Survey contractors chart reservoirs, ponds and sheltered harbours that are too shallow or too foul for a crewed boat. They need a catamaran survey surface drone: a small uncrewed boat that runs planned lines, holds its heading at walking pace and logs depth against position.

The buyer is an integrator that fits each boat out for one client's water. It adds instruments, swaps radios and repairs the boat on the bank with hand tools, so units must part without disturbing their neighbours. Two people carry the boat to the water, or a davit lifts it. It must stand on flat ground without resting on its sensors. It meets fresh and salt water, sand, sun, weed and the occasional bank. A local button and the remote control must each stop propulsion while positioning and radios stay on.

It must accept two 150 mm GNSS antennas (5/8-11 UNC stud, TNC plug), two rod antennas (N connector), and an echo sounder transducer and a temperature probe, both with M12 stems.

The maker is a small marine equipment builder with machining, fabrication, plastics and electronics benches, and regular suppliers of castings, mouldings, composites, extrusions, printed parts and coatings.

| Target | Value |
|---|---|
| Yearly volume | 20 boats |
| Length × width × height, ready to run | at most 1,650 × 1,050 × 900 mm |
| Mass without payload | at most 40 kg |
| Payload | 10 kg |
| Survey speed and run time | 1.5 m/s for 5 h |
| Electrical system | 24 V, 200 W at survey speed |
| Deepest point below water, laden | at most 250 mm |
| GNSS antenna spacing | at least 1,100 mm |
| Electronics | IP67 |
| Propellers | out of reach of a 12 mm test finger |
| Lift at any one lifting point | 900 N |
| Fore-and-aft knock on the sounder's mounting | 200 N |
| Downward load at a GNSS antenna / other antenna mounting | 150 N / 100 N |
| Bank strike | 1.5 m/s, stopped in 20 mm |

# The design

## What the survey line and the bank ask

Five hours at 200 W take 1,000 Wh. Two 25.2 V, 25 Ah packs hold 1,260 Wh, so a run uses 79%. One pack goes low in each hull, which keeps the boat level from side to side.

A bank strike at 1.5 m/s, stopped in 20 mm, gives 1.5² / (2 × 0.02) = 56 m/s². A 3.7 kg pack then pushes with about 210 N. Two people carrying 40 kg put about 200 N on one handle each.

## Main choices

| Choice | Taken | Alternative | Why it loses |
|---|---|---|---|
| Steering | two fixed thrusters, 705 mm apart | one thruster and a rudder | a rudder cannot turn the boat on the spot; opposed thrusts of 50 N give 50 × 0.705 = 35 N m |
| Drive | flooded motor in the propeller hub | motor in the hull, shaft through a gland | a running seal under water in each hull |
| Tie between hulls | two upright plate trusses | two 40 × 3 mm tubes on deck | 60,000 mm⁴ each against more than 2 million for a truss's two chords; eyes and antennas would need towers as well |
| Hulls | rotomoulded, 4 mm HDPE, 3.8 kg/m² | 2 mm glass laminate, about 3.4 kg/m² | slightly lighter, but 40 hulls a year are laid up by hand |
| Electronics | one box between the trusses | split between the hulls | the widest hull opening is 76 mm, and the battery pack fills most of it |

## Trusses that carry everything high

Each truss is 5 mm plate, 866 mm wide. It holds two lifting eyes, a GNSS arm and the tie rods at the height where they are needed, and the aft one also the masts. At an eye, a riveted 3 mm gusset makes the metal 8 mm thick with 8 mm above the hole: 900 / (2 × 8 × 8) = 7 MPa.

The GNSS arms are 31.75 mm square tube with 2 mm walls. They put the antennas 1,275 mm apart. A 150 N load near an arm's tip acts 393 mm from its socket and gives 27 MPa.

The sounder hangs on a 30 × 2 mm pole in the open water between the hulls, 45 mm ahead of the antennas' midpoint. A 200 N knock at its foot acts 167 mm below the lower clamp: 33,400 N mm / 1,155 mm³ = 29 MPa. The transducer stays about 32 mm above the keels, and the temperature probe 24 mm. The boat floats 4.5° by the stern, so the sensor seats are raked by 4.5° to keep the beam plumb.

## Hulls whose sizes wander

A rotomoulding can be 1% off size, and it grows in the sun. Every part screwed to a hull's inserts therefore has slots, sized from each hole's distance to the middle of its pattern. Those in the feet are 9.5 mm wide with 9.5 mm of travel.

No screw pierces the skin. Each hull has 28 flanged inserts in blind moulded pockets. The one hole under water takes the potted motor socket. A 20 mm coaming stiffens each deck opening.

## Thrusters without seals

| Item | Needed | Given |
|---|---|---|
| Torque at 3,000 rpm | about 0.87 N m | 0.9 rated, 1.3 peak |
| Power | 0.87 × 314 = 273 W | 350 W motor |
| Thrust bearing | 57 N | 57 / 229 mm² = 0.25 MPa on acetal; wear at 2 m/s is to be tested |

The 92 mm propeller sits directly on the motor's bell, so there is no reducer. The shaft runs in two water-lubricated acetal bushes. One flange takes thrust ahead, the other thrust astern. Guard rings leave gaps of at most 10.8 mm. A skeg ahead of each duct reaches 19 mm lower and takes the ground first.

## Keeping the box dry

Box and lid are thin formed shells, too soft to seal edge on edge. A routed frame is bonded to each. A 10 mm sponge seal lies in a 6.5 mm groove, so the frames meet at 35% squeeze and payload cannot crush it further. The payload is strapped on the lid between four loops.

## Materials and processes at 20 boats a year

| Pieces | Material | Process and what it asks |
|---|---|---|
| Hulls | HDPE | rotomoulded; parted at the sheer, openings routed |
| Trusses, gussets, tray, mast legs, deck plates, hatches | aluminium 5052-H32, 3 to 6 mm | laser-cut, some bent; inside radii 4 or 5 mm |
| Feet, arms, cross beams | aluminium 6063-T6 | sawn stock, drilled or slotted |
| Tie rods, poles | aluminium 6061-T6 | sawn stock |
| Box, box lid | PC | vacuum formed; 4° and 3° draft |
| Battery lids | ASA | vacuum formed |
| Rim and lid frames | PC | routed from sheet |
| Ducts, guards, carriers, propellers | PA12 | powder printed; both propeller hands without tools |
| Clamps, brackets, sensor flanges, bushes | acetal | milled or turned |
| Shafts, collars, stator tubes, antenna posts | stainless 316 | turned |
| Gaskets, cradles, bulkheads, floats | foam | cut from sheet or plank |

Motors, packs, controllers, radios, connectors, hinges and latches are bought.

## Leads and the stop circuit

Each pack's lead arches from its hatch to the box. There an ideal-diode combiner keeps one pack from feeding the other. A two-pole contactor feeds both thrusters. The stop button and the remote's relay lie in series with its coil, so either one cuts propulsion and nothing else. Every lead that enters the box ends in a plug on its wall. Each speed controller is screwed under an aluminium hatch, which cools it.

## Building and mending it

Inserts, sockets and thrusters go on the hulls first, then floats and bulkheads, deck plates, packs and hatches. The trusses, with feet welded on, join the hulls. Beams, tray, poles, arms, masts and box follow.

In the field, four screws free an outlet guard and two more the propeller. A whole thruster leaves with its plug and four bracket screws, with the hatches shut.

## Check against the brief

| Target | Verdict |
|---|---|
| 20 boats a year | met: one hull mould and three forming plugs are the only shaping tools |
| Size | met: about 1,492 × 949 × 817 mm, under 1,650 × 1,050 × 900 |
| 40 kg | to be tested: 35 to 39 kg estimated |
| 10 kg payload | to be tested on the lid, or on the foredecks if it moves there |
| 1.5 m/s for 5 h | to be tested, with the heading held: the energy suffices if 200 W holds |
| 24 V, 200 W | 24 V met; the draw is to be tested |
| 250 mm deep | to be tested: about 205 mm estimated at the skeg |
| Antenna spacing | met: 1,275 mm against 1,100 |
| IP67 | to be tested in water |
| 12 mm finger | to be tested: the widest gap is 10.8 mm, 1.2 mm under the finger. The outlet ring is 4 mm wide for this: one of 2 mm would leave 11.8 mm, only 0.2 mm under the finger, and a printed guard can wander by more. The thrust and torque that the extra width costs are to be measured |
| 900 N lift | to be tested: 7 MPa at the eye, but the feet pry on their inserts, as the handles do at 200 N; what HDPE holds there has to be worked out |
| 200 N knock | to be tested: 29 MPa in the pole; clamps and tray tabs are still to be calculated |
| 150 / 100 N on antennas | to be tested: the arm is sound at 27 MPa against 55 beside its weld; the truss plate's twist and the masts' bending are open and need sums |
| Bank strike | to be tested: the pack's tray holds, with at most 210 N × 56 mm / 89 mm³ = 132 MPa against 160, but its welded floor bosses and the hull's bow are unproven. Their strength, and the payload straps' at 10 × 56 = 560 N, must be worked out first |
| Antennas and sensors | met: 5/8-11 UNC posts, TNC plugs, 16.2 mm holes for N connectors, M12 flanges |
| Salt, sand, sun, weed | to be tested, bushes and guards above all |

These weak spots stay open:

- Rated torque exceeds the need by only 3%, which the 4 mm outlet ring may use up. If so, the controllers must keep the propellers below 3,000 rpm, or the motors must grow.
- The boat trims by the stern. The packs already lie at the fore end of their hatches; what else must move forward is to be worked out.
- Payload must come off before the lid opens, so a radio cannot be swapped without disturbing it. The brief asks for that, and the need is missed. Unless the buyer, who is still to be asked, accepts unbuckling its straps, it must move to the spare M8 inserts on the foredecks before any boat is sold. The trim that gives, with and without payload, has to be worked out first, and the sensor seats raked for it.
- Each hull's two foam floats hold only 4.7 litres. Each hull of a laden boat carries at least 45 / 2 = 22.5 kg, so a flooded one goes under; whether the boat then capsizes is to be tested. Each needs more foam: about 22.5 − 4.7 = 18 litres, less what its shell, pack and bulkheads displace, which is to be worked out.

The model doesn't have this move yet: it still has the payload on the lid and sensor seats raked by 4.5°.

design.py (build123d, millimetres) builds the pieces and their assembly, and ends with product, the parts list, where each made piece names the folder of its shop programs. Its other words: bodies: what moves as one, the first standing still; joins: how the copies of a body hold; joints: a tree, each at 0 in the pose drawn; after: joints that move first; holds_by: the pair that keeps a setting, or hand, or load; stops: copies that meet at the end of a range; cables: drawn only; order: each copy with the way it comes from, and how far; show: about six seconds of the product at work; bends: pressed aside as the other moves; carries: the load of its use; yearly: how many are made in a year; spec: the ratings, loads, sizes and flows of such a product; drives: what moves each axis; tools: tool points with their payload. Part 1 of 3:

FILE: design.py
"""Catamaran survey drone: two hulls, two plate trusses, an electronics box, a sounder pole and two ducted thrusters.
x runs to port, y aft, z up from the keels; y = 0 is midway between the trusses."""
import functools
import math

from build123d import *


def sin(angle): return math.sin(math.radians(angle))
def cos(angle): return math.cos(math.radians(angle))
def tan(angle): return math.tan(math.radians(angle))
def across(x, *ys): return [(side * x, y) for y in ys for side in (-1, 1)]
def corners(x, y): return across(x, -y, y)
def mirrored(half): return half + [(-x, *rest) for x, *rest in half[::-1]]
def polar(radius, *angles): return [(radius * cos(a), radius * sin(a)) for a in angles]


UP, DOWN = (Align.CENTER, Align.CENTER, Align.MIN), (Align.CENTER, Align.CENTER, Align.MAX)
FLIP, ABOUT = Rot(180, 0, 0), Rot(0, 0, 180)
CLEAR = {3: 3.4, 4: 4.5, 5: 5.5, 6: 6.6, 8: 9}  # clearance holes by thread
PITCH = {3: 0.5, 4: 0.7, 5: 0.8, 6: 1, 8: 1.25, 12: 1.75}
THIN, MEDIUM, THICK = 3, 4, 5  # aluminium sheet
BEND_R = {THIN: 4, MEDIUM: 5}
GASKET, GASKET_SET = 6.4, MEDIUM  # soft 1/4 inch EPDM sponge, free and squeezed: a quarter stays squeezed when the deck has crept
GASKET_SINK = 1.9  # it stands free, this far into the deck and the rest into its lid
SEAL, SEAL_SET = 1, 0.8  # solid EPDM, free and squeezed
BLIND = {3: (3.8, 4.6), 4: (6.3, 7.4)}  # tapped and drilled depth where a hole must not leak
BEDDING = 0.15  # sealant under the fittings on the lid's skirt, and adhesive over the box's edge

HULL_X = 705 / 2
DECK, HULL_WALL, STERN = 280, 4, 660
BAND_LEAN, SHEER_R, DECK_R = 40, 10, 6  # the bevel round the deck, and its blends into side and deck; the latter runs on round the stern
# y, half beam, height of the sheer, flare of the side, bilge radius
BOW_ROWS = [(-782, 17, 200, 2, 7), (-723, 36, 238, 6, 8), (-664, 51, 248, 7, 16), (-605, 63, 251, 7.5, 24), (-546, 74, 254, 8, 31),
            (-487, 82, 257, 8, 37), (-428, 88, 260, 8, 42), (-369, 91, 263, 8, 44), (-320, 92, 266, 8, 45), (-310, 92, 266, 8, 45)]
MID_ROWS = [BOW_ROWS[-1], (260, *BOW_ROWS[-1][1:])]
AFT_ROWS = [MID_ROWS[-1], (STERN + 10, 85, *BOW_ROWS[-1][2:])]
FOREDECK, FOREDECK_FALL, NOSE = -312, 3, -712
KNUCKLE, STEM_RAKE, STEM_R, STEM_WEDGE = (-779, 211), 22, 13, 38
TUNNEL = 148  # flat of the stern over the thruster
TRIM = 4.5  # degrees by the stern, afloat
HULL_SIDE = [(STERN, DECK, 10), (FOREDECK, DECK, 0), (NOSE, DECK + (NOSE - FOREDECK) * tan(FOREDECK_FALL), 30), (-800, 195, 0),
             (-800, 100, 0), (-690, 52, 120), (-380, -10, 400), (290, -10, 60), (465, TUNNEL, 40), (STERN, TUNNEL, 10)]
SKEG_W, SKEG_YS, SKEG_Z, SKEG_DRAFT, SKEG_R, SKEG_ROOT_R = 24, (280, 462), 6, 2, 8, 3  # carries the keel aft to the thruster
HATCH, AFT_OPENING, OPENING_R = (76, 410), (62, 150), 12
COAMING, COAMING_LEDGE, COAMING_DRAFT = 20, 1, 2  # a lip turned down round each opening stiffens the deck under the gasket
STUD_X, STUD_YS = 60, (-398, -483)  # spare M8 payload points on the foredeck
INSERTS = {5: (9, 12), 6: (10, 14), 8: (14, 18)}  # by thread: diameter and depth of the blind pocket that is moulded for each
POCKET_R, MELT_BRIDGE = 3, {5: 3, 8: 4.5}  # a pocket's floor, and by thread the depth of the web between its boss and the bevel
INSERT_FLANGE = (2, 1)  # width and thickness of the flange on which a slotted part is clamped
SCATTER, SUN, SLOT_PLAY = 0.01, 0.006, 0.3  # a moulding is up to 1% off its size either way, and grows more in the sun than its plates
UNDER_COAMING = DECK - COAMING - HULL_WALL
FOAM, FOAM_GRIP, PACK_GRIP = 25, 1.2, 0.5  # closed-cell EVA sheet
HORN = (78, 273)  # inner side and top
PACK, PACK_AT = (70, 270, 150), (0, -65, 32)
PACK_HANDLE = (16, 110, 28)  # width, span and rise of the webbing loop on top
CRADLE_YS = (-150, 15)
STRAP, STRAP_X = (20, 1.2), 22
LIMBER, LIMBER_X = (22, 20), 22  # notches for the bilge water
PACK_TRAY, PACK_PLAY, PACK_TRAY_BOLTS = (66, 50), 1, [(0, -115), (0, 115)]  # width and rise of its ends; room at each end of the pack
TRAY_BOSS, TRAY_BOSS_FOOT, TRAY_BOSS_TAP = (20, 12), (30, 4), 9  # diameter and height
PACK_TRAY_Z = HULL_WALL + TRAY_BOSS[1]

# ---- Deck plates and hatches
DECK_PLATE = (80, 109, 245)  # outboard, inboard, half length
WING = [(-109, 88, 4), (-150, 137, 4), (-167, 137, 6)]  # carries the cross beams
HANDLE_Y, HANDLE, HANDLE_SLOT, HANDLE_ANGLE = 115, (126, 42), (80, 17), 25
DECK_SCREW, FRAME_SCREW_X, FRAME_SCREW_Y = (70, 192), 57, 170
SLOT_WASHER, BAR_WASHER = (5.3, 12, 2), (6.4, 12, 1.6)  # a thick M5 washer that bridges a slot, and ISO 7089 M6
BATTERY_GASKET, BATTERY_LID_L, BATTERY_LID_WALL, PANEL_W, PANEL_R = (96, 430), 448, 2.1, 74, 5
PANELS = [(-201, -36, 6), (26, 201, 32)]  # from, to, height: the flat panel and the hood
FRAME = (128, 464)
CONNECTOR_Y = 52
HULL_VENT_Y = 176  # on the hood, where no wave reaches
AFT_HATCH, AFT_HATCH_Y, AFT_SCREW_X, AFT_SCREW_YS = (116, 196), 534, 50, (-84, 0, 84)
AFT_SHEET, AFT_GLAND, AFT_SPACER = 6, (16, 56), 10  # the gland stands inboard
CONTROLLER, CONTROLLER_PORTS = (40, 76, 22), dict(motor="power", supply="power", throttle="signal")

# ---- Trusses: x across, h above the deck
TRUSS_Y = 500 / 2
TRUSS_IN, TRUSS_OUT = TRUSS_Y - THICK / 2, TRUSS_Y + THICK / 2
TRUSS_TOP, TRUSS_SLOPE, CHORD_H = 201, 37, 42
HUMP = [(78, TRUSS_TOP, 6), (61, 216, 6)]
TRUSS_EDGE = [(433, 6, 2), (433, 38, 6), (433 - 180 * tan(TRUSS_SLOPE), 218, 8), (256, 218, 8), (235, TRUSS_TOP, 8), *HUMP]
TRUSS_WINDOWS = [[(296, CHORD_H, 4), (296 + 126 * tan(TRUSS_SLOPE), CHORD_H, 4), (296, CHORD_H + 126, 4)],
                 [(263 - 128 * tan(TRUSS_SLOPE), CHORD_H, 4), (263, CHORD_H, 4), (263, CHORD_H + 128, 4)],
                 [(108, 28, 5), (108 + 131 * tan(TRUSS_SLOPE), 159, 3), (108, 159, 4)]]
CENTRE_WINDOW = [(60, CHORD_H, 3), (60, 130, 4), (20, 164, 4)]
EYE_X, EYE_H, EYE_D, ROD_H, ROD_D = 280, 202, 16, 173, 14
GUSSET_FROM = (179, 130)  # the aft pair lies behind its truss
RIVET_D, RIVETS = 3, [(189, 186), (189, 169), (215, 138), (EYE_X, 138), (335, 138)]
FOOT, FOOT_WALL, FOOT_BOLT = (140, 54, 36), 6, (48, 29)
FOOT_BOLT_Y = TRUSS_OUT + FOOT_BOLT[1]
FOOT_STRIP = (116, 22)  # lies under both screws and covers the slots
ROD_TAP, ROD_DRILL = 20, 26
BULKHEAD_Y, BOSS_NOTCH = FOOT_BOLT_Y - FOAM / 2, (19, 30)
BOW_FLOAT, STERN_FLOAT, FLOAT_ZS = (72, 262, 186), (72, 138, 116), (148, 192)

# ---- GNSS arms
ARM, ARM_WALL, ARM_H, ARM_LENGTH = 31.75, 2, 189, 410  # 1 1/4 inch square tube
ARM_FLANGE, ARM_BOLTS = (108, 106), across(45, 170, 198)
SOCKET, SOCKET_WALL, SOCKET_LENGTH = 40, 4, 12
POST_AT, POST_D, POST_H, POST_ACCESS = 380, 20, 35, 15
GNSS_THREAD, GNSS_PITCH, GNSS_STUD, GNSS_RELIEF = 15.875, 25.4 / 11, 16, (12.6, 4)  # 5/8-11 UNC survey stud
POST_TAP, POST_DRILL = 17, 23
DOME_D, DOME_H, TNC_X = 150, 43, 30

# ---- Masts: a aft of the truss, h above the deck
MAST_X, MAST_GAP, MAST_TOP = 143, 54, 310
MAST_FOOT_H, MAST_FOOT, MAST_BOLT_X = 181, 38, 10
MAST_HEAD_A, MAST_HEAD, MAST_PLATE_BOLT = 104, (48, 25), 48
MAST_SLOTS, MAST_SLOT, MAST_RAKE = [(53, 219), (82, 262)], (34, 12), 56
MAST_PLATE, ANTENNA_X = (220, 48), 78
ROD_ANTENNA, N_HOLE, SMA_HOLE = (21, 224), 16.2, 6.5  # N and SMA bulkhead connectors
BEACON_BOSS, BEACON_BOLT_Y, BEACON_DISC, T_ANTENNA_AT = 50, 37, 92, (-36, 36)

# ---- Beams, tray and poles
BEAM, BEAM_WALL, BEAM_LENGTH, BEAM_Y, BEAM_BOLT_X = 30, 2, 436, 100, 202.5
TRAY_BOLT_XS, BEAM_ACCESS = (-140, -50, 50, 140), 11  # a screw's head passes one wall and clamps the other
BEAM_Z = DECK + MEDIUM
TRAY, TRAY_Z, TRAY_LIGHTENING = (344, 230), BEAM_Z + BEAM, (96, 80, 120)
TAB, TAB_RELIEF = (72, 64), 3
POLE_D, POLE_WALL, POLE_Y, POLE_FOOT, POLE_LENGTH = 30, 2, 45, 78, 234
CLAMP, CLAMP_GAP, CLAMP_ZS, CLAMP_BOLT_X, PIN_D = (64, 22, 20), 1, (BEAM_Z + BEAM / 2, 260), 20, 4
POLE_LEAD_IN, PIN_L, PIN_REACH = 1, 12, 2
BRIDGE_W, BRIDGE_WINDOW, BRIDGE_R = 76, (62, 2 * (POLE_Y - CLAMP[1])), 6
TAB_Y = POLE_Y + CLAMP[1] + THIN + BEND_R[THIN]
SENSOR_FLANGE, SENSOR_SPIGOT, SENSOR_THREAD, SENSOR_TAP, SENSOR_SCREW_Z = (40, 8), (25.6, 25), 12, 18, 16
SENSOR_STEM, SENSOR_BOOT = 14, (8, 38)  # a moulded boot takes the lead through the flange
SENSOR_SEAT = Pos(0, 0, -SENSOR_FLANGE[1]) * Rot(TRIM, 0, 0)  # raked, so that the beam is plumb afloat
MOUNT, MOUNTS = 20, corners(155, 60)

# ---- Box and lid: h above the box's underside
BOX_Z = TRAY_Z + THIN + MOUNT + SEAL_SET
BOX_WALL, BOX_R, BOX_DRAFT, BOX_H = 3, 8, 4, 119
BOX_CORE = (174, 130, 30)  # half width, half length and corner of the flat floor
LID_H, SKIRT, SKIRT_DRAFT, LID_RISE = 115, 16.5, 3, 34.5
LID_CORE, LID_TOP = (192, 147, 41), (149, 109, 11)
LID_SLOPE = math.degrees(math.atan2(LID_RISE, LID_CORE[1] - LID_TOP[1]))
LID_PANEL = (194, 70, 1.5)  # a shallow field in the top
AFT, STARBOARD, FRONT, PORT = 0, 90, 180, 270
LOOP_X, LOOP_SPAN, LOOP_UP, LOOP_BLOCK, LOOP_ROD, LOOP_ROD_H = 102, 40, {FRONT: 31, AFT: 39}, (12, 22, 16), (5, 45), 11
HINGE_X, HINGE_PIN, HINGE_SCREW_H, LID_OPENS = 115, (166.3, 112), 86, 100
LATCH_X, LATCH_W = 120, 38
LATCH_PIN, LATCH_SCREW_H, LATCH_OPENS, LATCH_RAMP = (159, 88), 70, 60, 35
KEEPER, KEEPER_TOP, CATCH, CATCH_RAKE = (30, 12, 12), 11, (0, 4.5), 6  # the catch runs outboard from over the pin, and rises
KNUCKLE_R = 4.5  # of hinges and latches
LATCH_SPRING, LATCH_SPRING_ROOT, LATCH_SPRING_SEAT, LATCH_PRELOAD = (12, 0.6, 26), 16, 5, 0.4  # the leaf; its root below the pin, and its length in the base
LEAF, LEAF_SCREW_X, SKIRT_SCREW_H, SKIRT_SCREW_X = (40, 5), 12, 6.5, 9
NUT_PLATE = (38, 13, 10)
# Bands round the rim are (outer edge, inner edge), each as its distance out from the top of the box's wall and its corner radius
RIM_H, RIM_SHEET, LID_FRAME_SHEET = 126, 12, 6  # the two frames meet at RIM_H
RIM, WALL_GROOVE = ((2.5, 10.5), (-18, 13)), ((0.5, 8.5), (-4, 4))
WALL_GROOVE_FLOOR = BOX_H + BEDDING - RIM_H
SEAL_GROOVE, SEAL_BAND = ((-7, 24), (-15, 16)), ((-8, 23), (-14, 17))
LID_SEAL, LID_SEAL_SET = 10, 6.5  # free height, and the groove's depth
# wall, place along it, height
PACK_SOCKETS, DRIVE_SOCKETS = [[(wall, way * u, h) for wall, way in ((STARBOARD, 1), (PORT, -1))] for u, h in ((30, 40), (80, 78))]
COAX_SOCKETS = [(AFT, u, 100) for u in (-45, -15, 45, 75)] + [(AFT, -60, 66), (FRONT, 0, 76)]
SIGNAL_SOCKETS = [(AFT, -75, 100), (AFT, 30, 66), (AFT, 0, 66)]
TNC_THREAD = 12.7  # 1/2-28 TNC bulkhead
VENT, STOP_BUTTON, ISOLATOR = (STARBOARD, -60, 80), (PORT, 68, 78), (PORT, 16, 78)
SPACER, BOARD_PLATE, BOARD_PLATE_CORNER = 7, (336, 244), 32
PLATE_H = BOX_WALL + SPACER + THIN
EAR = 9
# pitch, width, length and depth of each kind of socket; network is an RJ45 jack, and coax an SMA jack that stands up
SOCKETS = {"power": (12, 9, 7, 8), "signal": (10, 7, 5, 5), "network": (16, 11.9, 8.2, 14), "coax": (14, 6.35, 6.35, -8)}
SOCKET_INSET = 7


def ports(**kinds):
    return {port: kind for kind, names in kinds.items() for port in names.split()}


# size, place on the board plate and sockets of each bought module
MODULES = {"Fuse block": ((76, 44, 32), (-92, 88), ports(power="supply board converter starboard port")),
           "Contactor": ((56, 44, 52), (0, 92), ports(power="starboard_in port_in starboard port")),
           "Converter": ((74, 50, 28), (92, 86), ports(power="supply", signal="computer switch radio sounder gnss")),
           "Pack combiner": ((48, 40, 22), (4, 38), ports(power="starboard out port")),
           "GNSS receiver": ((76, 44, 20), (92, 36), ports(signal="autopilot supply", coax="fore aft")),
           "Autopilot": ((76, 44, 20), (12, -12), ports(signal="board control telemetry computer starboard port gnss")),
           "Sounder": ((60, 48, 24), (104, -14), ports(network="link", signal="supply transducer probe")),
           "Control receiver": ((46, 24, 14), (-112, -38), ports(coax="whip", signal="relay autopilot")),
           "Telemetry radio": ((36, 24, 14), (-50, -47), ports(coax="stub", signal="autopilot")),
           "Network switch": ((96, 34, 24), (40, -58), ports(network="computer spare service radio sounder", signal="supply")),
           "Computer": ((88, 54, 28), (-90, -88), ports(signal="supply autopilot", network="link")),
           "Data radio": ((70, 40, 20), (60, -98), ports(network="link", signal="supply", coax="inner outer"))}
BOARD, BOARD_CORNER, BOARD_AT, BOARD_HOLES, STANDOFF = (100, 76, 1.6), 3, (-88, 18), corners(45, 33), 10
HEADERS = {"supply": (-30, 29, 10), "coil": (28, 29, 10), "beacon": (0, 29, 10), "stop": (30, -30, 10), "enable": (10, -30, 10), "autopilot": (43, 0, 7),
           "starboard leak": (-34, -30, 7), "box leak": (-22, -30, 7), "port leak": (-10, -30, 7)}
PROBE, BOX_PROBE_AT = (20, 12, 5), (-60, 124)

# ---- Thrusters, along z aft from the motor carrier's face
THRUSTER_Y, THRUSTER_Z, MOTOR_SOCKET_Y = 555, 80, 491
PLUG_THREAD, PLUG_ZS, PLUG_INSERT = 14, (5.5, 12, 28), (9, 3.5, 7)  # sleeve's mouth, socket's face, boot's end; diameter, key flat and depth
PROP_D, PROP_PITCH, BLADES, PROP_HUB, PROP_FROM = 92, 100, 3, 48, 14
BLADE_Z, BLADE_EDGE, BLADE_ROWS = 30, 1, [(18, 24, 4.5), (28, 31, 3.6), (38, 39, 2.7), (47, 44, 2)]  # radius, chord, thickness
DUCT_FACE, DUCT_END, DUCT_THROAT, DUCT_LUG_R, STRUT_ANGLES = -4, 64, 47.5, 54, (45, 135, 225, 315)
SADDLE_SCREWS, SADDLE_SINK = across(9, 14, 42), 9.2
BRACKET, BRACKET_Y, BRACKET_BOLTS = (64, 144, 6), 574, corners(20, 62)
GUARD, INLET_GUARDS, OUTLET_GUARD = 2, (32, 42), (65.5, 73.5)  # rings that leave gaps under 11: width and radii at the inlet, bore and outside at the outlet
GUARD_Z, GUARD_SPIGOT, GUARD_PLAY, LUG_R = 52, (1.8, 2), 0.3, 4.5  # the outlet guard parts from the duct here; wall and length of its spigot
CARRIER_D, CARRIER_L, PAD = 44, 14, 5
LEAD_R, LEAD_RAKE, LEAD_HOLE, NOSE_SCREW_X, NOSE_L = 14, 10, 6.5, 16.5, 28
LEAD_WAY = Pos(0, LEAD_R) * Rot(LEAD_RAKE, 0, 0)  # the lead leans outward, past the fore bearing
NOSE_POCKET, NOSE_INLET, NOSE_RECESS = [(11.5, 0), (11.5, 6.5), (9.5, 8.5), (9.5, 17)], 5, 6.2  # the last takes a screw's head
NOSE_VENT, NOSE_VENT_ANGLES = (3, 5), (-45, 45, 70, 90, 110, 135, 225)  # the lower ones also drain sand
TUBE_D, TUBE_BORE, TUBE_END, TUBE_FLANGE, TUBE_SCREWS = 13.96, 8, 31, (37, 4), polar(13, 30, 150, 270)
STATOR = (35, 14, 26)
BUSH_D, BUSH_BORE, BUSH_L = 8.08, 6.1, 10  # pressing closes the bore to 6.02
THRUST_FLANGE, BUSH_GROOVE = (20, 2.5), (2, 0.6)  # full thrust, ahead or astern, bears on one with 0.25 MPa; four grooves feed it with water
END_PLAY = 0.1
ROTOR_D, ROTOR_BORE, ROTOR_FROM, ROTOR_DISC, ROTOR_HUB = 43, 36, 6, 5, (12, 10.5)
ROTOR_Z = TUBE_END + THRUST_FLANGE[1] + END_PLAY
CLIP, CLIP_Z = (5, 11, 0.7), ROTOR_Z + ROTOR_HUB[1]  # DIN 6799: groove, outside, thickness
SHAFT_D, SHAFT_SEAT, SHAFT_FROM, SHAFT_TO = 5.93, 6.03, -29, CLIP_Z + 2.5
PROP_SCREWS, PROP_DISC, FLUSH_HOLES = across(12, 0), 5, polar(13, 90, 270)
COLLAR, COLLAR_SET, COLLAR_FEED, COLLAR_FEEDS = (15, 11, 6), 6.5, 2, polar(5.2, 90, 270)  # hub, length and bore; the set screw behind the face; water holes
COLLAR_Z = -CARRIER_L - THRUST_FLANGE[1] - END_PLAY
COLLAR_GROOVE, COLLAR_SCREW_Z = (5.2, 5), COLLAR_Z - COLLAR_SET  # diameter and width: wide enough to set the end play


# ======== Shapes that several pieces share
def rounded(points):
    """A face through points (x, y) or (x, y, corner radius)."""
    with BuildSketch() as sketch:
        Polygon(*[p[:2] for p in points], align=None)
        for x, y, *r in points:
            if r and r[0] > 0:
                fillet(sketch.vertices().sort_by_distance((x, y, 0))[0], r[0])
    face = sketch.sketch_local.face()
    return face if face.normal_at().Z > 0 else -face


def inset(points, by):
    """The counter-clockwise outline that lies a wall further in."""
    out = []
    for before, (x, y, r), after in zip(points[-1:] + points[:-1], points, points[1:] + points[:1]):
        u, v = Vector(x - before[0], y - before[1]).normalized(), Vector(after[0] - x, after[1] - y).normalized()
        shift = Vector(-u.Y - v.Y, u.X + v.X) * (by / (1 + u.dot(v)))
        out.append((x + shift.X, y + shift.Y, r and r - (by if u.cross(v).Z > 0 else -by)))
    return out


def octagon(a, b, corner, grown=0):
    a, b, corner = a + grown, b + grown, corner + grown * (2 - math.sqrt(2))
    return mirrored([(a - corner, -b), (a, corner - b), (a, b - corner), (a - corner, b)])


def blunted(levels, radius):
    """A faceted core through (height, outline), grown by a radius on every side."""
    with BuildPart() as body:
        loft([Plane.XY.offset(z) * rounded(outline) for z, outline in levels], ruled=True)
        offset(amount=radius, kind=Kind.ARC)
    return body.part


def turned(*profile):
    """A solid of revolution about z through points (radius, z) or (radius, z, corner radius)."""
    with BuildPart() as body:
        revolve(Plane.XZ * rounded(list(profile)), Axis.Z)
    return body.part


def hexagon(flats, height, z=0):
    with BuildPart() as body:
        with BuildSketch(Plane.XY.offset(z)):
            RegularPolygon(flats / 2, 6, major_radius=False)
        extrude(amount=height)
    return body.part


def fold(edge, width, angle, sheet, flange):
    """A bend that starts at edge (x along it, y outward), and the flange behind it."""
    axis = Axis((0, 0, sheet + BEND_R[sheet] if angle > 0 else -BEND_R[sheet]), (math.copysign(1, angle), 0, 0))
    with BuildPart() as bent:
        revolve(Plane.XZ * rounded([(-width / 2, 0), (width / 2, 0), (width / 2, sheet), (-width / 2, sheet)]), axis, abs(angle))
        add(Solid.extrude(flange, (0, 0, sheet)).rotate(axis, abs(angle)))
    return edge * bent.part


def drilled(places, d, depth=40):
    """Bores along z through each place."""
    return [(p if isinstance(p, Location) else Pos(*p)) * Solid.make_cylinder(d / 2, depth, Plane.XY.offset(-depth / 2)) for p in places]


def blind_tap(thread, tapped, deep, point=118):
    """A tapped blind hole, down from z = 0, that ends in the drill's point."""
    core = round(thread - PITCH[thread], 1) / 2
    return turned((0, -deep - core * tan(90 - point / 2)), (core, -deep), (core, -tapped), (thread / 2, -tapped), (thread / 2, 0), (0, 0))


def backing(outline, thick, taps):
    """A bar behind a watertight wall, down from z = 0. Its holes are blind, so no screw lets water by."""
    with BuildPart() as bar:
        extrude(outline, -thick)
        for thread, places in taps.items():
            with Locations(*places):
                add(blind_tap(thread, *BLIND[thread]), mode=Mode.SUBTRACT)
    return bar.part


def backing_seal(outline, taps):
    """Self-adhesive rubber between such a bar and its wall."""
    with BuildPart() as seal:
        extrude(outline, SEAL)
        add([hole for thread, places in taps.items() for hole in drilled(places, CLEAR[thread])], mode=Mode.SUBTRACT)
    return seal.part


def oblong(long, wide, *_):
    return rounded(mirrored([(long / 2, -wide / 2), (long / 2, wide / 2)]))


def creases(body):
    """The edges at which two faces meet at over 30 degrees."""
    normals = {}
    for face in body.faces():
        for edge in face.edges():
            normals.setdefault(edge, []).append(face.normal_at(edge @ 0.5))
    return [edge for edge, pair in normals.items() if len(pair) == 2 and pair[0].dot(pair[1]) < cos(30)]


# ======== Hull and what lies in it
def hull_section(row, wall, taper=0, dive=0):
    """The outline across the hull, in x and height. Where the bow tapers and its sheer dives, the wall is wider in section."""
    _, beam, sheer, flare, bilge = row
    side = wall * math.hypot(1, taper) / cos(flare)
    band = wall * math.hypot(1, (taper + dive * tan(BAND_LEAN)) * cos(BAND_LEAN)) / cos(BAND_LEAN)
    drop = (band - side) / (tan(flare) + tan(BAND_LEAN))
    beam, sheer = beam - side - drop * tan(flare), sheer - drop
    rise = min(26, (beam - 1) / tan(BAND_LEAN))
    return rounded(mirrored([(beam - (sheer - wall) * tan(flare), wall, bilge - wall), (beam, sheer, SHEER_R - wall), (beam - rise * tan(BAND_LEAN), sheer + rise, 0)]))


@functools.cache
def hull_body(wall=0):
    """The hull's skin, or with a wall the room inside it."""
    slopes = [[(b[i] - a[i]) / (b[0] - a[0]) for i in (1, 2)] for a, b in zip(BOW_ROWS[:1] + BOW_ROWS[:-2], BOW_ROWS[1:])] + [(0, 0)]
    stem = Plane((0, *KNUCKLE), x_dir=(1, 0, 0), z_dir=(0, -sin(STEM_RAKE), cos(STEM_RAKE)))
    tip = STEM_R - STEM_R / sin(STEM_WEDGE)
    shoulder = tip + 200 / tan(STEM_WEDGE)
    with BuildPart() as body:
        loft([Plane.XZ.offset(-row[0]) * hull_section(row, wall, *slope) for row, slope in zip(BOW_ROWS, slopes)])
        for rows in (MID_ROWS, AFT_ROWS):
            loft([Plane.XZ.offset(-row[0]) * hull_section(row, wall) for row in rows])
        extrude(Plane.YZ * rounded(inset(HULL_SIDE, wall)), 100, both=True, mode=Mode.INTERSECT)
        fillet([e for e in creases(body.part) if e.center().Y > KNUCKLE[0] and e.center().Z > BOW_ROWS[0][2]], DECK_R - wall)
        wedge = [(0, tip, STEM_R), (200, shoulder, 0), (200, 1600, 0), (-200, 1600, 0), (-200, shoulder, 0)]
        extrude(stem * rounded(inset(wedge, wall)), 900, both=True, mode=Mode.INTERSECT)
    return body.part


def on_foredeck(x, y):
    return Pos(x, y, DECK + (y - FOREDECK) * tan(FOREDECK_FALL)) * Rot(FOREDECK_FALL, 0, 0)


def on_deck(places):
    return [Pos(*place, DECK) for place in places]


FOOT_HOLES = corners(FOOT_BOLT[0], FOOT_BOLT_Y)
STUDS = [on_foredeck(x, y) for x, y in across(STUD_X, *STUD_YS)]
DECK_HOLES, FRAME_HOLES, BAR_HOLES = corners(*DECK_SCREW), corners(FRAME_SCREW_X, FRAME_SCREW_Y), across(FRAME_SCREW_X, 0)
AFT_HOLES = across(AFT_SCREW_X, *AFT_SCREW_YS)
# Every screw on the hull goes into an insert in a blind pocket, and clamps its part on the insert's flange. None pierces the skin.
HULL_INSERTS = {5: on_deck(DECK_HOLES + FRAME_HOLES + [(x, AFT_HATCH_Y + y) for x, y in AFT_HOLES]) + [Pos(x, BRACKET_Y + y, TUNNEL) * FLIP for x, y in BRACKET_BOLTS],
                6: on_deck(BAR_HOLES), 8: on_deck(FOOT_HOLES) + STUDS}
HULL_OPENINGS = [(0, HATCH), (AFT_HATCH_Y, AFT_OPENING)]
HULL_SOCKET = Pos(0, MOTOR_SOCKET_Y, TUNNEL) * FLIP


def slot_size(thread, x, y):
    """Width and lengthwise travel of the slot over an insert at x, y from the middle of its pattern, in half millimetres."""
    return [math.ceil(2 * size) / 2 for size in (thread + SLOT_PLAY + 2 * SCATTER * abs(x), 2 * (SCATTER + SUN) * abs(y))]


def hull_slots(thread, places, wider=0):
    """With these, any part fits any hull."""
    with BuildSketch() as slots:
        for place in places:
            wide, travel = slot_size(thread, *place)
            with Locations(place):
                if travel:
                    SlotCenterToCenter(travel, wide + wider, rotation=90)
                else:
                    Circle((wide + wider) / 2)
    return slots.sketch


def make_hull_insert(thread):
    """Melted in flush. The hull's plastic fills its knurl, which stands 0.2 proud and is not drawn"""
    d, deep = INSERTS[thread]
    with BuildPart() as insert:
        Cylinder(d / 2, deep - POCKET_R, align=DOWN)
        Cylinder(d / 2 + INSERT_FLANGE[0], INSERT_FLANGE[1], align=DOWN)
        Cylinder(thread / 2, deep, align=DOWN, mode=Mode.SUBTRACT)
    return insert.part


def well(y, size, wall):
    """The hollow in the deck whose floor is routed out; its side stays as the coaming."""
    grown = COAMING_LEDGE + wall
    with BuildPart() as hollow:
        for z, out in ((DECK - COAMING - wall, grown), (DECK + 1, grown + (COAMING + wall + 1) * tan(COAMING_DRAFT))):
            with BuildSketch(Plane.XY.offset(z)), Locations((0, y)):
                RectangleRounded(size[0] + 2 * out, size[1] + 2 * out, OPENING_R + out)
        loft(ruled=True)
        if wall:
            fillet(hollow.edges().group_by(Axis.Z)[0], wall + 0.5)
    return hollow.part


def boss(thread, wall):
    """An insert's pocket, or with a wall the plastic that melts onto it."""
    r, long = INSERTS[thread][0] / 2 + wall, INSERTS[thread][1] + wall
    wide, thick = INSERT_FLANGE
    mouth = [(r, -wall - thick), (r + wall + thick, 0), (0, 0)] if wall else [(r, -thick), (r + wide, -thick), (r + wide, thick), (0, thick)]
    return turned((0, -long), (r, -long, POCKET_R + wall), *mouth)


def skeg(wall):
    """A hollow fin ahead of the thruster. It takes the ground before the duct does."""
    with BuildPart() as fin:
        with BuildSketch(Plane.XY.offset(SKEG_Z + wall)), Locations((0, sum(SKEG_YS) / 2)):
            SlotOverall(SKEG_YS[1] - SKEG_YS[0] - 2 * wall, SKEG_W - 2 * wall, rotation=90)
        extrude(amount=TUNNEL + 2 * HULL_WALL, taper=-SKEG_DRAFT)
        fillet(fin.edges().group_by(Axis.Z)[0], SKEG_R - wall)
    return fin.part


@functools.cache
def moulded_hull(wall=0):
    """What the mould encloses, or with a wall the room in the moulding."""
    with BuildPart() as body:
        add(hull_body(wall))
        add(skeg(wall))
        fillet([e for e in creases(body.part) if abs(e.center().X) < SKEG_W and e.center().Y > SKEG_YS[0] and SKEG_Z - 1 < e.center().Z < TUNNEL + wall + 1], SKEG_ROOT_R + wall)
        add([well(y, size, wall) for y, size in HULL_OPENINGS], mode=Mode.SUBTRACT)
        add([place * Rot(0, 0, 90) * boss(thread, wall) for thread, places in HULL_INSERTS.items() for place in places], mode=Mode.SUBTRACT)
        if wall:  # the melt bridges the gap from the outermost bosses to the bevel
            webs = {5: on_deck(corners(DECK_SCREW[0] + INSERTS[5][0] / 2 + wall, DECK_SCREW[1])),
                    8: [on_foredeck(x, y - 1) for x, y in across(STUD_X + INSERTS[8][0] / 2 + wall, STUD_YS[1])]}
            with Locations(*[place * Pos(0, 0, -wall - MELT_BRIDGE[thread]) for thread, places in webs.items() for place in places]):
                Sphere(SHEER_R, align=UP, mode=Mode.SUBTRACT)
    return body.part


def make_hull():
    with BuildPart() as hull:
        add(moulded_hull())
        add(moulded_hull(HULL_WALL), mode=Mode.SUBTRACT)
        with BuildSketch(Plane.XY.offset(DECK)):
            for y, size in HULL_OPENINGS:
                with Locations((0, y)):
                    RectangleRounded(*size, OPENING_R)
        extrude(amount=UNDER_COAMING - DECK - 1, mode=Mode.SUBTRACT)
        add(drilled([HULL_SOCKET], 16.2, 12), mode=Mode.SUBTRACT)
    return hull.part


def foam_section():
    """A push fit in the hull."""
    with BuildSketch() as blank:
        add(hull_section(MID_ROWS[0], HULL_WALL - FOAM_GRIP))
        add(rounded(mirrored([(200, 0), (200, DECK - HULL_WALL + FOAM_GRIP)])), mode=Mode.INTERSECT)
    return blank.sketch


def make_bulkhead():
    """It props the deck under a foot, and is keyed by the foot's bosses. Air and the probe's lead pass under them."""
    with BuildPart() as wall:
        with BuildSketch():
            add(foam_section())
            with Locations(*across(FOOT_BOLT[0], DECK)):
                RectangleRounded(BOSS_NOTCH[0], 2 * BOSS_NOTCH[1], 6, mode=Mode.SUBTRACT)
            with Locations(*across(LIMBER_X, 0)):
                RectangleRounded(LIMBER[0], 2 * LIMBER[1], 1, mode=Mode.SUBTRACT)
        extrude(amount=FOAM)
    return wall.part


def make_cradle():
    """Stuck on the battery tray, it cushions the pack and keeps it upright. It bears under the coaming, and its horns under the bevel."""
    with BuildPart() as cradle:
        with BuildSketch():
            add(foam_section())
            add(rounded(mirrored([(200, PACK_TRAY_Z + THIN), (200, HORN[1]), HORN, (HORN[0], UNDER_COAMING + FOAM_GRIP, 3)])), mode=Mode.INTERSECT)
            add(rounded(mirrored([(PACK[0] / 2 - PACK_GRIP, PACK_AT[2], 2), (PACK[0] / 2 - PACK_GRIP, DECK)])), mode=Mode.SUBTRACT)
        extrude(amount=FOAM)
    return cradle.part


def make_bow_float():
    """Closed-cell reserve buoyancy, slid in through the hatch and shut in by the bulkhead."""
    with BuildPart() as block:
        Box(*BOW_FLOAT, align=(Align.CENTER, Align.MAX, Align.CENTER))
    return block.part


def make_stern_float():
    with BuildPart() as block:
        Box(*STERN_FLOAT, align=(Align.CENTER, Align.MIN, Align.CENTER))
    return block.part


def make_battery_pack():
    """It lifts out by its handle, but is charged in place through the connector on its hatch."""
    wide, span, rise = PACK_HANDLE
    loop = mirrored([(span / 2, -4, 0), (span / 2 - rise / 2, rise, 12)])
    with BuildPart() as pack:
        Box(*PACK, align=UP)
        fillet(pack.edges(), 3)
        with BuildSketch(Plane.YZ), Locations((0, PACK[2])):
            add(rounded(loop))
            add(rounded(inset(loop, 2)), mode=Mode.SUBTRACT)
        extrude(amount=wide / 2, both=True)
        with Locations((0, CONNECTOR_Y - PACK_AT[1], PACK[2])):
            Cylinder(7, 10, align=UP)
    return pack.part


def make_tray_boss():
    """Spin-welded to the hull's floor through the hatch, from a jig, after the hull has shrunk. Its stainless insert is not drawn"""
    (d, high), (foot, thick) = TRAY_BOSS, TRAY_BOSS_FOOT
    with BuildPart() as stub:
        add(turned((0, 0), (foot / 2, 0), (foot / 2, thick), (d / 2, thick, 2), (d / 2, high), (0, high)))
        add(drilled([(0, 0, high)], 6, 2 * TRAY_BOSS_TAP), mode=Mode.SUBTRACT)
    return stub.part


PACK_TRAY_FLAT = PACK[1] / 2 + PACK_PLAY - BEND_R[THIN]


def battery_tray_blank():
    with BuildSketch() as blank:
        Rectangle(PACK_TRAY[0], 2 * PACK_TRAY_FLAT)
        with Locations(*PACK_TRAY_BOLTS):
            SlotCenterToCenter(2 * PACK_PLAY, CLEAR[6], rotation=90, mode=Mode.SUBTRACT)
    return blank.sketch


def battery_tray_folds():
    """Both ends are turned up, and stop the pack when the boat strikes a bank or is carried on end."""
    wide, rise = PACK_TRAY
    end = rounded(mirrored([(wide / 2, 0), (wide / 2, rise, 3)]))
    return [(Rot(0, 0, turn) * Pos(0, PACK_TRAY_FLAT), wide, 90, THIN, end) for turn in (0, 180)]


def make_battery_tray():
    with BuildPart() as tray:
        extrude(battery_tray_blank(), THIN)
        add([fold(*f) for f in battery_tray_folds()])
    return tray.part


def make_battery_strap():
    """Lengthwise round the pack and its tray."""
    end, bend, top = PACK[1] / 2 + PACK_PLAY + THIN, BEND_R[THIN] + THIN, PACK_AT[2] + PACK[2]
    loop = mirrored([(end, PACK_TRAY_Z, bend), (end, PACK_TRAY_Z + bend + PACK_TRAY[1], 0), (PACK[1] / 2, top, 3)])
    with BuildPart() as strap:
        with BuildSketch(Plane.YZ):
            add(rounded(inset(loop, -STRAP[1])))
            add(rounded(loop), mode=Mode.SUBTRACT)
        extrude(amount=STRAP[0] / 2, both=True)
        with Locations((0, 0, top)):
            Box(STRAP[0] + 6, 34, 8, align=UP)  # cam buckle
    return strap.part


# ======== Deck plates and hatches
def hatch_screw_holes(*slotted):
    """Round in the middle of the hatch, slots towards its ends."""
    with BuildSketch() as holes:
        add(hull_slots(6, BAR_HOLES))
        add(hull_slots(5, slotted))
    return holes.sketch


def deck_plate_blank():
    out, inboard, half = DECK_PLATE
    aft = [(out, half, 3), (-inboard, half, 12), *WING]
    with BuildSketch() as blank:
        add(rounded(aft + [(x, -y, r) for x, y, r in aft[::-1]]))
        RectangleRounded(BATTERY_GASKET[0] + 2, BATTERY_GASKET[1] + 2, 2, mode=Mode.SUBTRACT)
        add(hatch_screw_holes(*DECK_HOLES, *FRAME_HOLES), mode=Mode.SUBTRACT)
        with Locations(*[(BEAM_BOLT_X - HULL_X, y) for y in (-BEAM_Y, BEAM_Y)]):
            Circle(CLEAR[6] / 2, mode=Mode.SUBTRACT)
    return blank.sketch


def deck_plate_folds():
    """The two carrying handles."""
    width, reach = HANDLE
    with BuildSketch() as handle:
        add(rounded(mirrored([(width / 2, 0), (width / 2, 8), (width / 2 - 6, reach, 8)])))
        with Locations((0, reach / 2)):
            RectangleRounded(*HANDLE_SLOT, 5, mode=Mode.SUBTRACT)
    return [(Pos(DECK_PLATE[0], y) * Rot(0, 0, -90), width, HANDLE_ANGLE, MEDIUM, handle.sketch.face()) for y in (-HANDLE_Y, HANDLE_Y)]


def make_deck_plate():
    with BuildPart() as plate:
        extrude(deck_plate_blank(), MEDIUM)
        add([fold(*f) for f in deck_plate_folds()])
    return plate.part


def battery_lid_panels(wall=0):
    panels = []
    for y0, y1, high in PANELS:
        level = lambda z, lean: (z, mirrored([(PANEL_W / 2 - PANEL_R - lean, y0 + PANEL_R + lean), (PANEL_W / 2 - PANEL_R - lean, y1 - PANEL_R - lean)]))
        panels.append(blunted([level(-PANEL_R, 0), level(high - PANEL_R, high * tan(BOX_DRAFT))], PANEL_R - wall))
    return panels


HOOD_HOLES = {16.2: [(0, CONNECTOR_Y, PANELS[1][2])], 12.2: [(0, HULL_VENT_Y, PANELS[1][2])]}


def battery_lid_notches():
    """They clear the deck screws' washers wherever these come to lie."""
    return hull_slots(5, DECK_HOLES, SLOT_WASHER[1] - 4)


def make_battery_lid():
    """Its flange lands on the deck plate, whose thickness sets the gasket."""
    with BuildPart() as lid:
        Box(FRAME[0], BATTERY_LID_L, BATTERY_LID_WALL, align=UP)
        add(battery_lid_panels())
        add(battery_lid_panels(BATTERY_LID_WALL), mode=Mode.SUBTRACT)
        split(bisect_by=Plane.XY)
        add([hole for d, places in HOOD_HOLES.items() for hole in drilled(places, d, 10)], mode=Mode.SUBTRACT)
        extrude(hatch_screw_holes(*FRAME_HOLES), BATTERY_LID_WALL, mode=Mode.SUBTRACT)
        extrude(battery_lid_notches(), BATTERY_LID_WALL, mode=Mode.SUBTRACT)
    return lid.part


def well_mouth(size):
    out = COAMING_LEDGE + COAMING * tan(COAMING_DRAFT)
    return size[0] + 2 * out, size[1] + 2 * out, OPENING_R + out


def make_battery_gasket():
    with BuildPart() as gasket:
        with BuildSketch():
            RectangleRounded(*BATTERY_GASKET, 3)
            RectangleRounded(*well_mouth(HATCH), mode=Mode.SUBTRACT)
        extrude(amount=GASKET)
    return gasket.part


def make_hatch_frame():
    """Presses the battery lid's flange on its gasket."""
    with BuildPart() as frame:
        with BuildSketch():
            RectangleRounded(*FRAME, 8)
            for y0, y1, _ in PANELS:
                with Locations((0, (y0 + y1) / 2)):
                    RectangleRounded(PANEL_W + 2, y1 - y0 + 2, PANEL_R, mode=Mode.SUBTRACT)
            add(hatch_screw_holes(*FRAME_HOLES), mode=Mode.SUBTRACT)
        extrude(amount=THIN)
    return frame.part


def ears(size):
    return across(size[0] / 2 + EAR / 2, 0)


def aft_hatch(inboard):
    """Also the heat spreader of the speed controller under it; tapped M16 x 1.5 for the gland."""
    with BuildPart() as hatch:
        with BuildSketch():
            RectangleRounded(*AFT_HATCH, 8)
        extrude(amount=AFT_SHEET)
        extrude(hull_slots(5, AFT_HOLES), AFT_SHEET, mode=Mode.SUBTRACT)
        add(drilled([(inboard * AFT_GLAND[0], AFT_GLAND[1])], 16), mode=Mode.SUBTRACT)
        with Locations(*ears(CONTROLLER)):
            add(FLIP * blind_tap(3, *BLIND[3], point=180), mode=Mode.SUBTRACT)  # flat floors keep the hatch watertight
    return hatch.part


def make_starboard_aft_hatch(): return aft_hatch(1)
def make_port_aft_hatch(): return aft_hatch(-1)


def make_aft_gasket():
    with BuildPart() as gasket:
        with BuildSketch():
            RectangleRounded(*AFT_HATCH, 8)
            RectangleRounded(*well_mouth(AFT_OPENING), mode=Mode.SUBTRACT)
        extrude(amount=GASKET)
        add(drilled(AFT_HOLES, AFT_SPACER - 0.3), mode=Mode.SUBTRACT)  # they grip the spacers
    return gasket.part


# ======== Trusses
@functools.cache
def truss_web():
    with BuildSketch() as web:
        add(rounded(mirrored(TRUSS_EDGE)))
        for window in [mirrored(CENTRE_WINDOW)] + [[(side * x, h, r) for x, h, r in w] for w in TRUSS_WINDOWS for side in (-1, 1)]:
            add(rounded(window), mode=Mode.SUBTRACT)
        for d, places in ((EYE_D, across(EYE_X, EYE_H)), (CLEAR[8], across(EYE_X, ROD_H)), (CLEAR[6], ARM_BOLTS)):
            with Locations(*places):
                Circle(d / 2, mode=Mode.SUBTRACT)
    return web.sketch


RIVET_PLACES = [(side * x, h) for side in (-1, 1) for x, h in RIVETS]
MAST_BOLTS = [(side * MAST_X + x, h) for side in (-1, 1) for x, h in across(MAST_BOLT_X, MAST_FOOT_H)]


def make_front_truss():
    with BuildPart() as truss:
        extrude(truss_web(), THICK)
        add(drilled(RIVET_PLACES, RIVET_D + 0.1), mode=Mode.SUBTRACT)
    return truss.part


def make_aft_truss():
    with BuildPart() as truss:
        add(make_front_truss())
        add(drilled(MAST_BOLTS, CLEAR[6]), mode=Mode.SUBTRACT)
    return truss.part


def make_gusset():
    """Doubles the truss round a lifting eye; turned over for the other side."""
    with BuildPart() as gusset:
        with BuildSketch():
            add(truss_web())
            with Locations(GUSSET_FROM):
                Rectangle(300, 100, align=Align.MIN, mode=Mode.INTERSECT)
        extrude(amount=THIN)
        add(drilled(RIVETS, RIVET_D + 0.1), mode=Mode.SUBTRACT)
    return gusset.part


def foot_slots():
    return Pos(0, -TRUSS_OUT) * hull_slots(8, across(FOOT_BOLT[0], FOOT_BOLT_Y))


def make_foot():
    length, sole, leg = FOOT
    with BuildPart() as foot:
        with BuildSketch(Plane.YZ):
            Polygon((0, 0), (sole, 0), (sole, FOOT_WALL), (FOOT_WALL, FOOT_WALL), (FOOT_WALL, leg), (0, leg), align=None)
        extrude(amount=length / 2, both=True)
        extrude(foot_slots(), FOOT_WALL, mode=Mode.SUBTRACT)
    return foot.part


def make_foot_strip():
    with BuildPart() as strip:
        with BuildSketch():
            RectangleRounded(*FOOT_STRIP, 2)
            add(hull_slots(8, across(FOOT_BOLT[0], 0)), mode=Mode.SUBTRACT)
        extrude(amount=THIN)
    return strip.part


def make_tie_rod():
    with BuildPart() as rod:
        Cylinder(ROD_D / 2, 2 * TRUSS_IN)
        with Locations(Pos(0, 0, TRUSS_IN), Pos(0, 0, -TRUSS_IN) * FLIP):
            add(blind_tap(8, ROD_TAP, ROD_DRILL), mode=Mode.SUBTRACT)
    return rod.part


# ======== GNSS arms
def make_arm_flange():
    half, foot = ARM_FLANGE
    with BuildPart() as flange:
        with BuildSketch():
            add(rounded(mirrored([(half, foot), (half, TRUSS_TOP, 2), *HUMP])))
            add(rounded(mirrored(CENTRE_WINDOW)), mode=Mode.SUBTRACT)
        extrude(amount=THICK)
        add(drilled(ARM_BOLTS, CLEAR[6]), mode=Mode.SUBTRACT)
    return flange.part


def square_tube(size, wall, length):
    with BuildPart() as tube:
        with BuildSketch():
            Rectangle(size, size)
            Rectangle(size - 2 * wall, size - 2 * wall, mode=Mode.SUBTRACT)
        extrude(amount=length)
    return tube.part


def make_arm_socket(): return square_tube(SOCKET, SOCKET_WALL, SOCKET_LENGTH)


def make_arm():
    with BuildPart() as arm:
        add(square_tube(ARM, ARM_WALL, ARM_LENGTH))
        for side, d in ((1, CLEAR[8]), (-1, POST_ACCESS)):  # the lower hole admits the screw and drains the tube
            add(drilled([Pos(0, side * ARM / 2, POST_AT) * Rot(90, 0, 0)], d, 10), mode=Mode.SUBTRACT)
    return arm.part


def make_arm_cap():
    with BuildPart() as cap:
        Box(ARM, ARM, 3, align=UP)
        chamfer(cap.edges().group_by(Axis.Z)[-1], 1.5)
        Box(ARM - 2 * ARM_WALL + 0.06, ARM - 2 * ARM_WALL + 0.06, 12, align=DOWN)
        Box(ARM - 8, ARM - 8, 12, align=DOWN, mode=Mode.SUBTRACT)
    return cap.part

def make_antenna_post():
    r, stud, neck, top = POST_D / 2, GNSS_THREAD / 2, GNSS_RELIEF[0] / 2, POST_H + GNSS_STUD
    with BuildPart() as post:
        add(turned((0, 0), (r - 0.5, 0), (r, 0.5), (r, POST_H), (neck, POST_H), (neck, POST_H + GNSS_RELIEF[1]), (stud, POST_H + GNSS_RELIEF[1]),
                   (stud, top - 1.5), (stud - 1.5, top), (0, top)))
        add(FLIP * blind_tap(8, POST_TAP, POST_DRILL), mode=Mode.SUBTRACT)
    return post.part


def make_gnss_antenna():
    r = DOME_D / 2
    with BuildPart() as dome:
        add(turned((0, 0), (15, 0), (16, 12), (48, 16, 20), (r - 2, 23, 2), (r, 25, 2), (r, 37, 5), (30, DOME_H, 200), (0, DOME_H)))
        Cylinder(GNSS_THREAD / 2, GNSS_STUD + 2, align=UP, mode=Mode.SUBTRACT)
        with Locations(Pos(TNC_X, 0, 7)):  # right-angle TNC plug
            Cylinder(6, 20, rotation=(90, 0, 0))
            Cylinder(5, 9, align=UP)
    return dome.part


# ======== Masts
LEG_BEND = MEDIUM + BEND_R[MEDIUM]


def mast_leg_blank():
    low, high, head = MAST_FOOT_H - MAST_FOOT / 2, MAST_FOOT_H + MAST_FOOT / 2, MAST_TOP - LEG_BEND
    fore, aft = MAST_HEAD_A - MAST_HEAD[0] / 2, MAST_HEAD_A + MAST_HEAD[0] / 2
    with BuildSketch() as blank:
        add(rounded([(LEG_BEND, low), (42, low, 10), (aft, head - 12, 10), (aft, head), (fore, head), (fore, head - 6, 4), (LEG_BEND + 6, high, 4), (LEG_BEND, high)]))
        with Locations(*MAST_SLOTS):
            SlotOverall(*MAST_SLOT, rotation=MAST_RAKE, mode=Mode.SUBTRACT)
    return blank.sketch


def mast_leg_folds():
    """The head turns outward under the plate, the foot inward against the truss."""
    folds, inner = [], MAST_GAP / 2 - BEND_R[MEDIUM]
    for edge, angle, (width, reach), hole in ((Pos(MAST_HEAD_A, MAST_TOP - LEG_BEND), 90, MAST_HEAD, MAST_PLATE_BOLT - MAST_GAP / 2 - LEG_BEND),
                                              (Pos(LEG_BEND, MAST_FOOT_H) * Rot(0, 0, 90), -90, (MAST_FOOT, inner - 0.5), inner - MAST_BOLT_X)):
        with BuildSketch() as flange:
            add(rounded(mirrored([(width / 2, 0), (width / 2, reach, 3)])))
            with Locations((0, hole)):
                Circle(CLEAR[6] / 2, mode=Mode.SUBTRACT)
        folds.append((edge, width, angle, MEDIUM, flange.sketch.face()))
    return folds


def make_port_mast_leg():
    with BuildPart() as leg:
        extrude(mast_leg_blank(), MEDIUM)
        add([fold(*f) for f in mast_leg_folds()])
    return leg.part


def make_starboard_mast_leg():
    with BuildPart() as leg:
        add(make_port_mast_leg())
        mirror(about=Plane.XY, mode=Mode.REPLACE)
    return leg.part


def mast_strip():
    a, b = MAST_PLATE[0] / 2, MAST_PLATE[1] / 2
    with BuildSketch() as strip:
        add(rounded(mirrored([(a - 40, -b, 20), (a, -8, 6), (a, 8, 6), (a - 40, b, 20)])))
        with Locations(*across(MAST_PLATE_BOLT, 0)):
            Circle(CLEAR[6] / 2, mode=Mode.SUBTRACT)
    return strip.sketch


def make_radio_plate():
    with BuildPart() as plate:
        extrude(mast_strip(), THIN)
        add(drilled(across(ANTENNA_X, 0), N_HOLE), mode=Mode.SUBTRACT)
    return plate.part


BEACON_BOLTS = [(0, -BEACON_BOLT_Y), (0, BEACON_BOLT_Y)]


def make_beacon_plate():
    with BuildPart() as plate:
        with BuildSketch():
            add(mast_strip())
            Circle(BEACON_DISC / 2)
            with Locations(T_ANTENNA_AT):
                Circle(12)
        extrude(amount=THIN)
        for d, places in ((BEACON_BOSS + 1, [(0, 0)]), (CLEAR[4], BEACON_BOLTS), (CLEAR[6], across(MAST_PLATE_BOLT, 0)), (SMA_HOLE, [(-ANTENNA_X, 0), T_ANTENNA_AT])):
            add(drilled(places, d), mode=Mode.SUBTRACT)
    return plate.part


def make_beacon_base():
    with BuildPart() as base:
        add(turned((0, -42), (7, -42), (8, -32), (BEACON_BOSS / 2, -30, 4), (BEACON_BOSS / 2, 0), (32, 0), (32, 27, 2), (0, 27)))
        with BuildSketch():
            SlotOverall(2 * BEACON_BOLT_Y + 12, 14, rotation=90)
        extrude(amount=5)
        add(drilled(BEACON_BOLTS, CLEAR[4]), mode=Mode.SUBTRACT)
    return base.part


def make_beacon_lens():
    with BuildPart() as lens:
        add(turned((0, 0), (30, 0), (30, 9, 1), (28, 10), (25.5, 80, 9), (0, 81)))
        with Locations((0, 0, 12)), PolarLocations(28.4, 16):  # flutes
            Cylinder(1.6, 56, align=UP, rotation=(0, -2, 0), mode=Mode.SUBTRACT)
    return lens.part


def make_rod_antenna():
    r, high = ROD_ANTENNA[0] / 2, ROD_ANTENNA[1]
    return turned((0, -20), (5, -20), (5, -12), (8, -12), (8, 0), (r + 0.5, 0), (r + 0.5, 18), (r - 0.3, 18), (r - 0.3, high - 14), (r, high - 14), (r, high, 3), (0, high))


def make_whip_antenna():
    return turned((0, -10), (3.175, -10), (3.175, 0), (5, 0), (5, 24, 2), (3.4, 28), (2, 72, 1.5), (0, 72))


def make_t_antenna():
    with BuildPart() as antenna:
        add(turned((0, -10), (3.175, -10), (3.175, 0), (4.5, 0), (4.5, 10), (2.8, 12), (2.8, 38), (0, 38)))
        with Locations((0, 0, 36)):
            Box(15, 7, 12, align=UP)
        with Locations((0, 0, 44)):
            Box(4, 7, 4, align=UP, mode=Mode.SUBTRACT)
    return antenna.part


# ======== Beams, tray and poles
def beam_walls(xs, turn):
    return [Rot(turn, 0, 0) * Pos(x, 0, BEAM / 2) for x in xs]


BEAM_ENDS, CLAMP_XS = (-BEAM_BOLT_X, BEAM_BOLT_X), (-CLAMP_BOLT_X, CLAMP_BOLT_X)
BEAM_HOLES = {CLEAR[6]: beam_walls(BEAM_ENDS, 180) + beam_walls(TRAY_BOLT_XS, 0),
              BEAM_ACCESS: beam_walls(BEAM_ENDS, 0) + beam_walls(TRAY_BOLT_XS, 180) + beam_walls(CLAMP_XS, 90) + beam_walls(CLAMP_XS, -90)}  # the level ones reach the clamp screws


def make_cross_beam():
    with BuildPart() as beam:
        with BuildSketch(Plane.YZ):
            Rectangle(BEAM, BEAM)
            Rectangle(BEAM - 2 * BEAM_WALL, BEAM - 2 * BEAM_WALL, mode=Mode.SUBTRACT)
        extrude(amount=BEAM_LENGTH / 2, both=True)
        add([hole for d, places in BEAM_HOLES.items() for hole in drilled(places, d, 10)], mode=Mode.SUBTRACT)
    return beam.part


def tray_blank():
    with BuildSketch() as blank:
        RectangleRounded(*TRAY, 10)
        Rectangle(TAB[0] + 2 * TAB_RELIEF, 2 * TAB_Y, mode=Mode.SUBTRACT)
        with Locations(*across((TAB[0] + TAB_RELIEF) / 2, 0)):
            SlotOverall(2 * (TAB_Y + 1.5 * TAB_RELIEF), TAB_RELIEF, rotation=90, mode=Mode.SUBTRACT)
        with Locations(*across(TRAY_LIGHTENING[0], 0)):
            RectangleRounded(*TRAY_LIGHTENING[1:], 20, mode=Mode.SUBTRACT)
        with Locations(*MOUNTS, *[(x, y) for x in TRAY_BOLT_XS for y in (-BEAM_Y, BEAM_Y)]):
            Circle(CLEAR[6] / 2, mode=Mode.SUBTRACT)
    return blank.sketch


def tray_folds():
    """Two tabs turned down out of the middle carry the pole clamps."""
    with BuildSketch() as tab:
        add(rounded(mirrored([(TAB[0] / 2, 0), (TAB[0] / 2, TAB[1], 4)])))
        with Locations(*[(0, TRAY_Z - BEND_R[THIN] - z) for z in CLAMP_ZS]):
            Circle(PIN_D / 2 + 0.1, mode=Mode.SUBTRACT)
            with Locations(*across(CLAMP_BOLT_X, 0)):
                Circle(CLEAR[5] / 2, mode=Mode.SUBTRACT)
    return [(Rot(0, 0, turn) * Pos(0, -TAB_Y), TAB[0], -90, THIN, tab.sketch.face()) for turn in (0, 180)]


def make_tray():
    with BuildPart() as tray:
        extrude(tray_blank(), THIN)
        add([fold(*f) for f in tray_folds()])
    return tray.part


POLE_SLOT_W, POLE_SLOT_Z = PIN_D + 0.2, CLAMP_ZS[0] - POLE_FOOT + 0.1


def make_pole():
    """Slides up into its slack clamps until the slot in its top stops on the pin, which repeats its height and heading."""
    with BuildPart() as pole:
        Cylinder(POLE_D / 2, POLE_LENGTH, align=UP)
        chamfer(pole.edges().sort_by(Axis.Z)[-1], POLE_LEAD_IN)
        Cylinder(POLE_D / 2 - POLE_WALL, POLE_LENGTH, align=UP, mode=Mode.SUBTRACT)
        add(drilled([Pos(0, 0, SENSOR_SCREW_Z) * Rot(0, 90, 0)], CLEAR[4]), mode=Mode.SUBTRACT)
        with BuildSketch(Plane.XZ), Locations((0, POLE_LENGTH)):
            SlotCenterToCenter(2 * (POLE_LENGTH - POLE_SLOT_Z), POLE_SLOT_W, rotation=90)
        extrude(amount=-POLE_D, mode=Mode.SUBTRACT)
    return pole.part


def clamp_outline():
    with BuildSketch() as outline:
        add(rounded(mirrored([(CLAMP[0] / 2, CLAMP_GAP / 2, 1), (CLAMP[0] / 2, CLAMP[1], 3)])))
        Circle(POLE_D / 2, mode=Mode.SUBTRACT)
    return outline.sketch


def make_clamp_half():
    with BuildPart() as half:
        extrude(clamp_outline(), CLAMP[2] / 2, both=True)
        for d, xs in ((CLEAR[5], CLAMP_XS), (PIN_D, (0,))):
            add(drilled([Pos(x, CLAMP[1] / 2, 0) * Rot(90, 0, 0) for x in xs], d), mode=Mode.SUBTRACT)
    return half.part


def bridge_outline():
    with BuildSketch() as outline:
        RectangleRounded(BRIDGE_W, 2 * POLE_Y - CLAMP_GAP, 2)
        RectangleRounded(*BRIDGE_WINDOW, BRIDGE_R, mode=Mode.SUBTRACT)
        with Locations((0, -POLE_Y), (0, POLE_Y)):
            Circle(POLE_D / 2, mode=Mode.SUBTRACT)
    return outline.sketch


def make_pole_bridge():
    """The inner half of both clamps in one: a knock on a pole pulls at one tab and pushes at the other, and bends neither."""
    with BuildPart() as bridge:
        extrude(bridge_outline(), CLAMP[2] / 2, both=True)
        add(drilled([Pos(x, 0, 0) * Rot(90, 0, 0) for x in CLAMP_XS], 5, 2 * POLE_Y), mode=Mode.SUBTRACT)  # tapped M5
    return bridge.part


def make_sensor_flange():
    """Keeps the sensor's metal off the pole; its bore passes the lead's M8 plug."""
    (d, thick), (spigot, deep), core = SENSOR_FLANGE, SENSOR_SPIGOT, round(SENSOR_THREAD - PITCH[SENSOR_THREAD], 1)
    with BuildPart() as flange:
        add(turned((0, -2 * thick), (d / 2, -2 * thick), (d / 2, -1), (d / 2 - 1, 0), (spigot / 2, 0), (spigot / 2, deep - 1), (spigot / 2 - 1, deep), (0, deep)))
        split(bisect_by=Plane(SENSOR_SEAT))
        add(drilled([SENSOR_SEAT], core, 80) + drilled([SENSOR_SEAT], SENSOR_THREAD, 2 * SENSOR_TAP), mode=Mode.SUBTRACT)
        add(drilled([Pos(0, 0, SENSOR_SCREW_Z) * Rot(0, 90, 0)], 4), mode=Mode.SUBTRACT)
    return flange.part


STEM = [(SENSOR_THREAD / 2, 0), (SENSOR_THREAD / 2, SENSOR_STEM), (SENSOR_BOOT[0] / 2, SENSOR_STEM), (SENSOR_BOOT[0] / 2, SENSOR_BOOT[1], 1), (0, SENSOR_BOOT[1])]


def make_transducer():
    return turned((0, -36), (31, -36, 3), (31, -14, 4), (20, 0), *STEM)


def make_temperature_probe():
    return turned((0, -46), (3, -46, 2.5), (3, -20), (13, -16), (13, 0), *STEM)


def make_rubber_mount():
    with BuildPart() as mount:
        add(turned((0, 0), (10, 0), (10, 2), (8.5, MOUNT / 2, 20), (10, MOUNT - 2), (10, MOUNT), (0, MOUNT)))
        add(drilled([(0, 0, 0), (0, 0, MOUNT)], 6, 17), mode=Mode.SUBTRACT)
    return mount.part


# ======== Box and lid
def on_wall(wall, along, h):
    """A place on the outside of the box, z outward."""
    reach = BOX_CORE[wall in (AFT, FRONT)] + BOX_R / cos(BOX_DRAFT) + (h - BOX_R) * tan(BOX_DRAFT)
    return Rot(0, 0, wall) * Pos(along, reach, h) * Rot(-90 - BOX_DRAFT, 0, 0)


def on_skirt(wall, along, h):
    """A place on the outside of the lid's skirt, h above its rim."""
    return Rot(0, 0, wall) * Pos(along, LID_CORE[1] + BOX_R / cos(SKIRT_DRAFT) + (SKIRT - h) * tan(SKIRT_DRAFT), h) * Rot(SKIRT_DRAFT - 90, 0, 0)


def on_slope(wall, along):
    """The place of a strap loop on the lid's bevel."""
    return Rot(0, 0, wall) * Pos(along, LID_CORE[1], SKIRT) * Rot(-LID_SLOPE, 0, 0) * Pos(0, -LOOP_UP[wall], BOX_R)


@functools.cache
def box_body(wall=0):
    high = BOX_H + 36
    return blunted([(BOX_R, octagon(*BOX_CORE)), (high, octagon(*BOX_CORE, (high - BOX_R) * tan(BOX_DRAFT)))], BOX_R - wall)
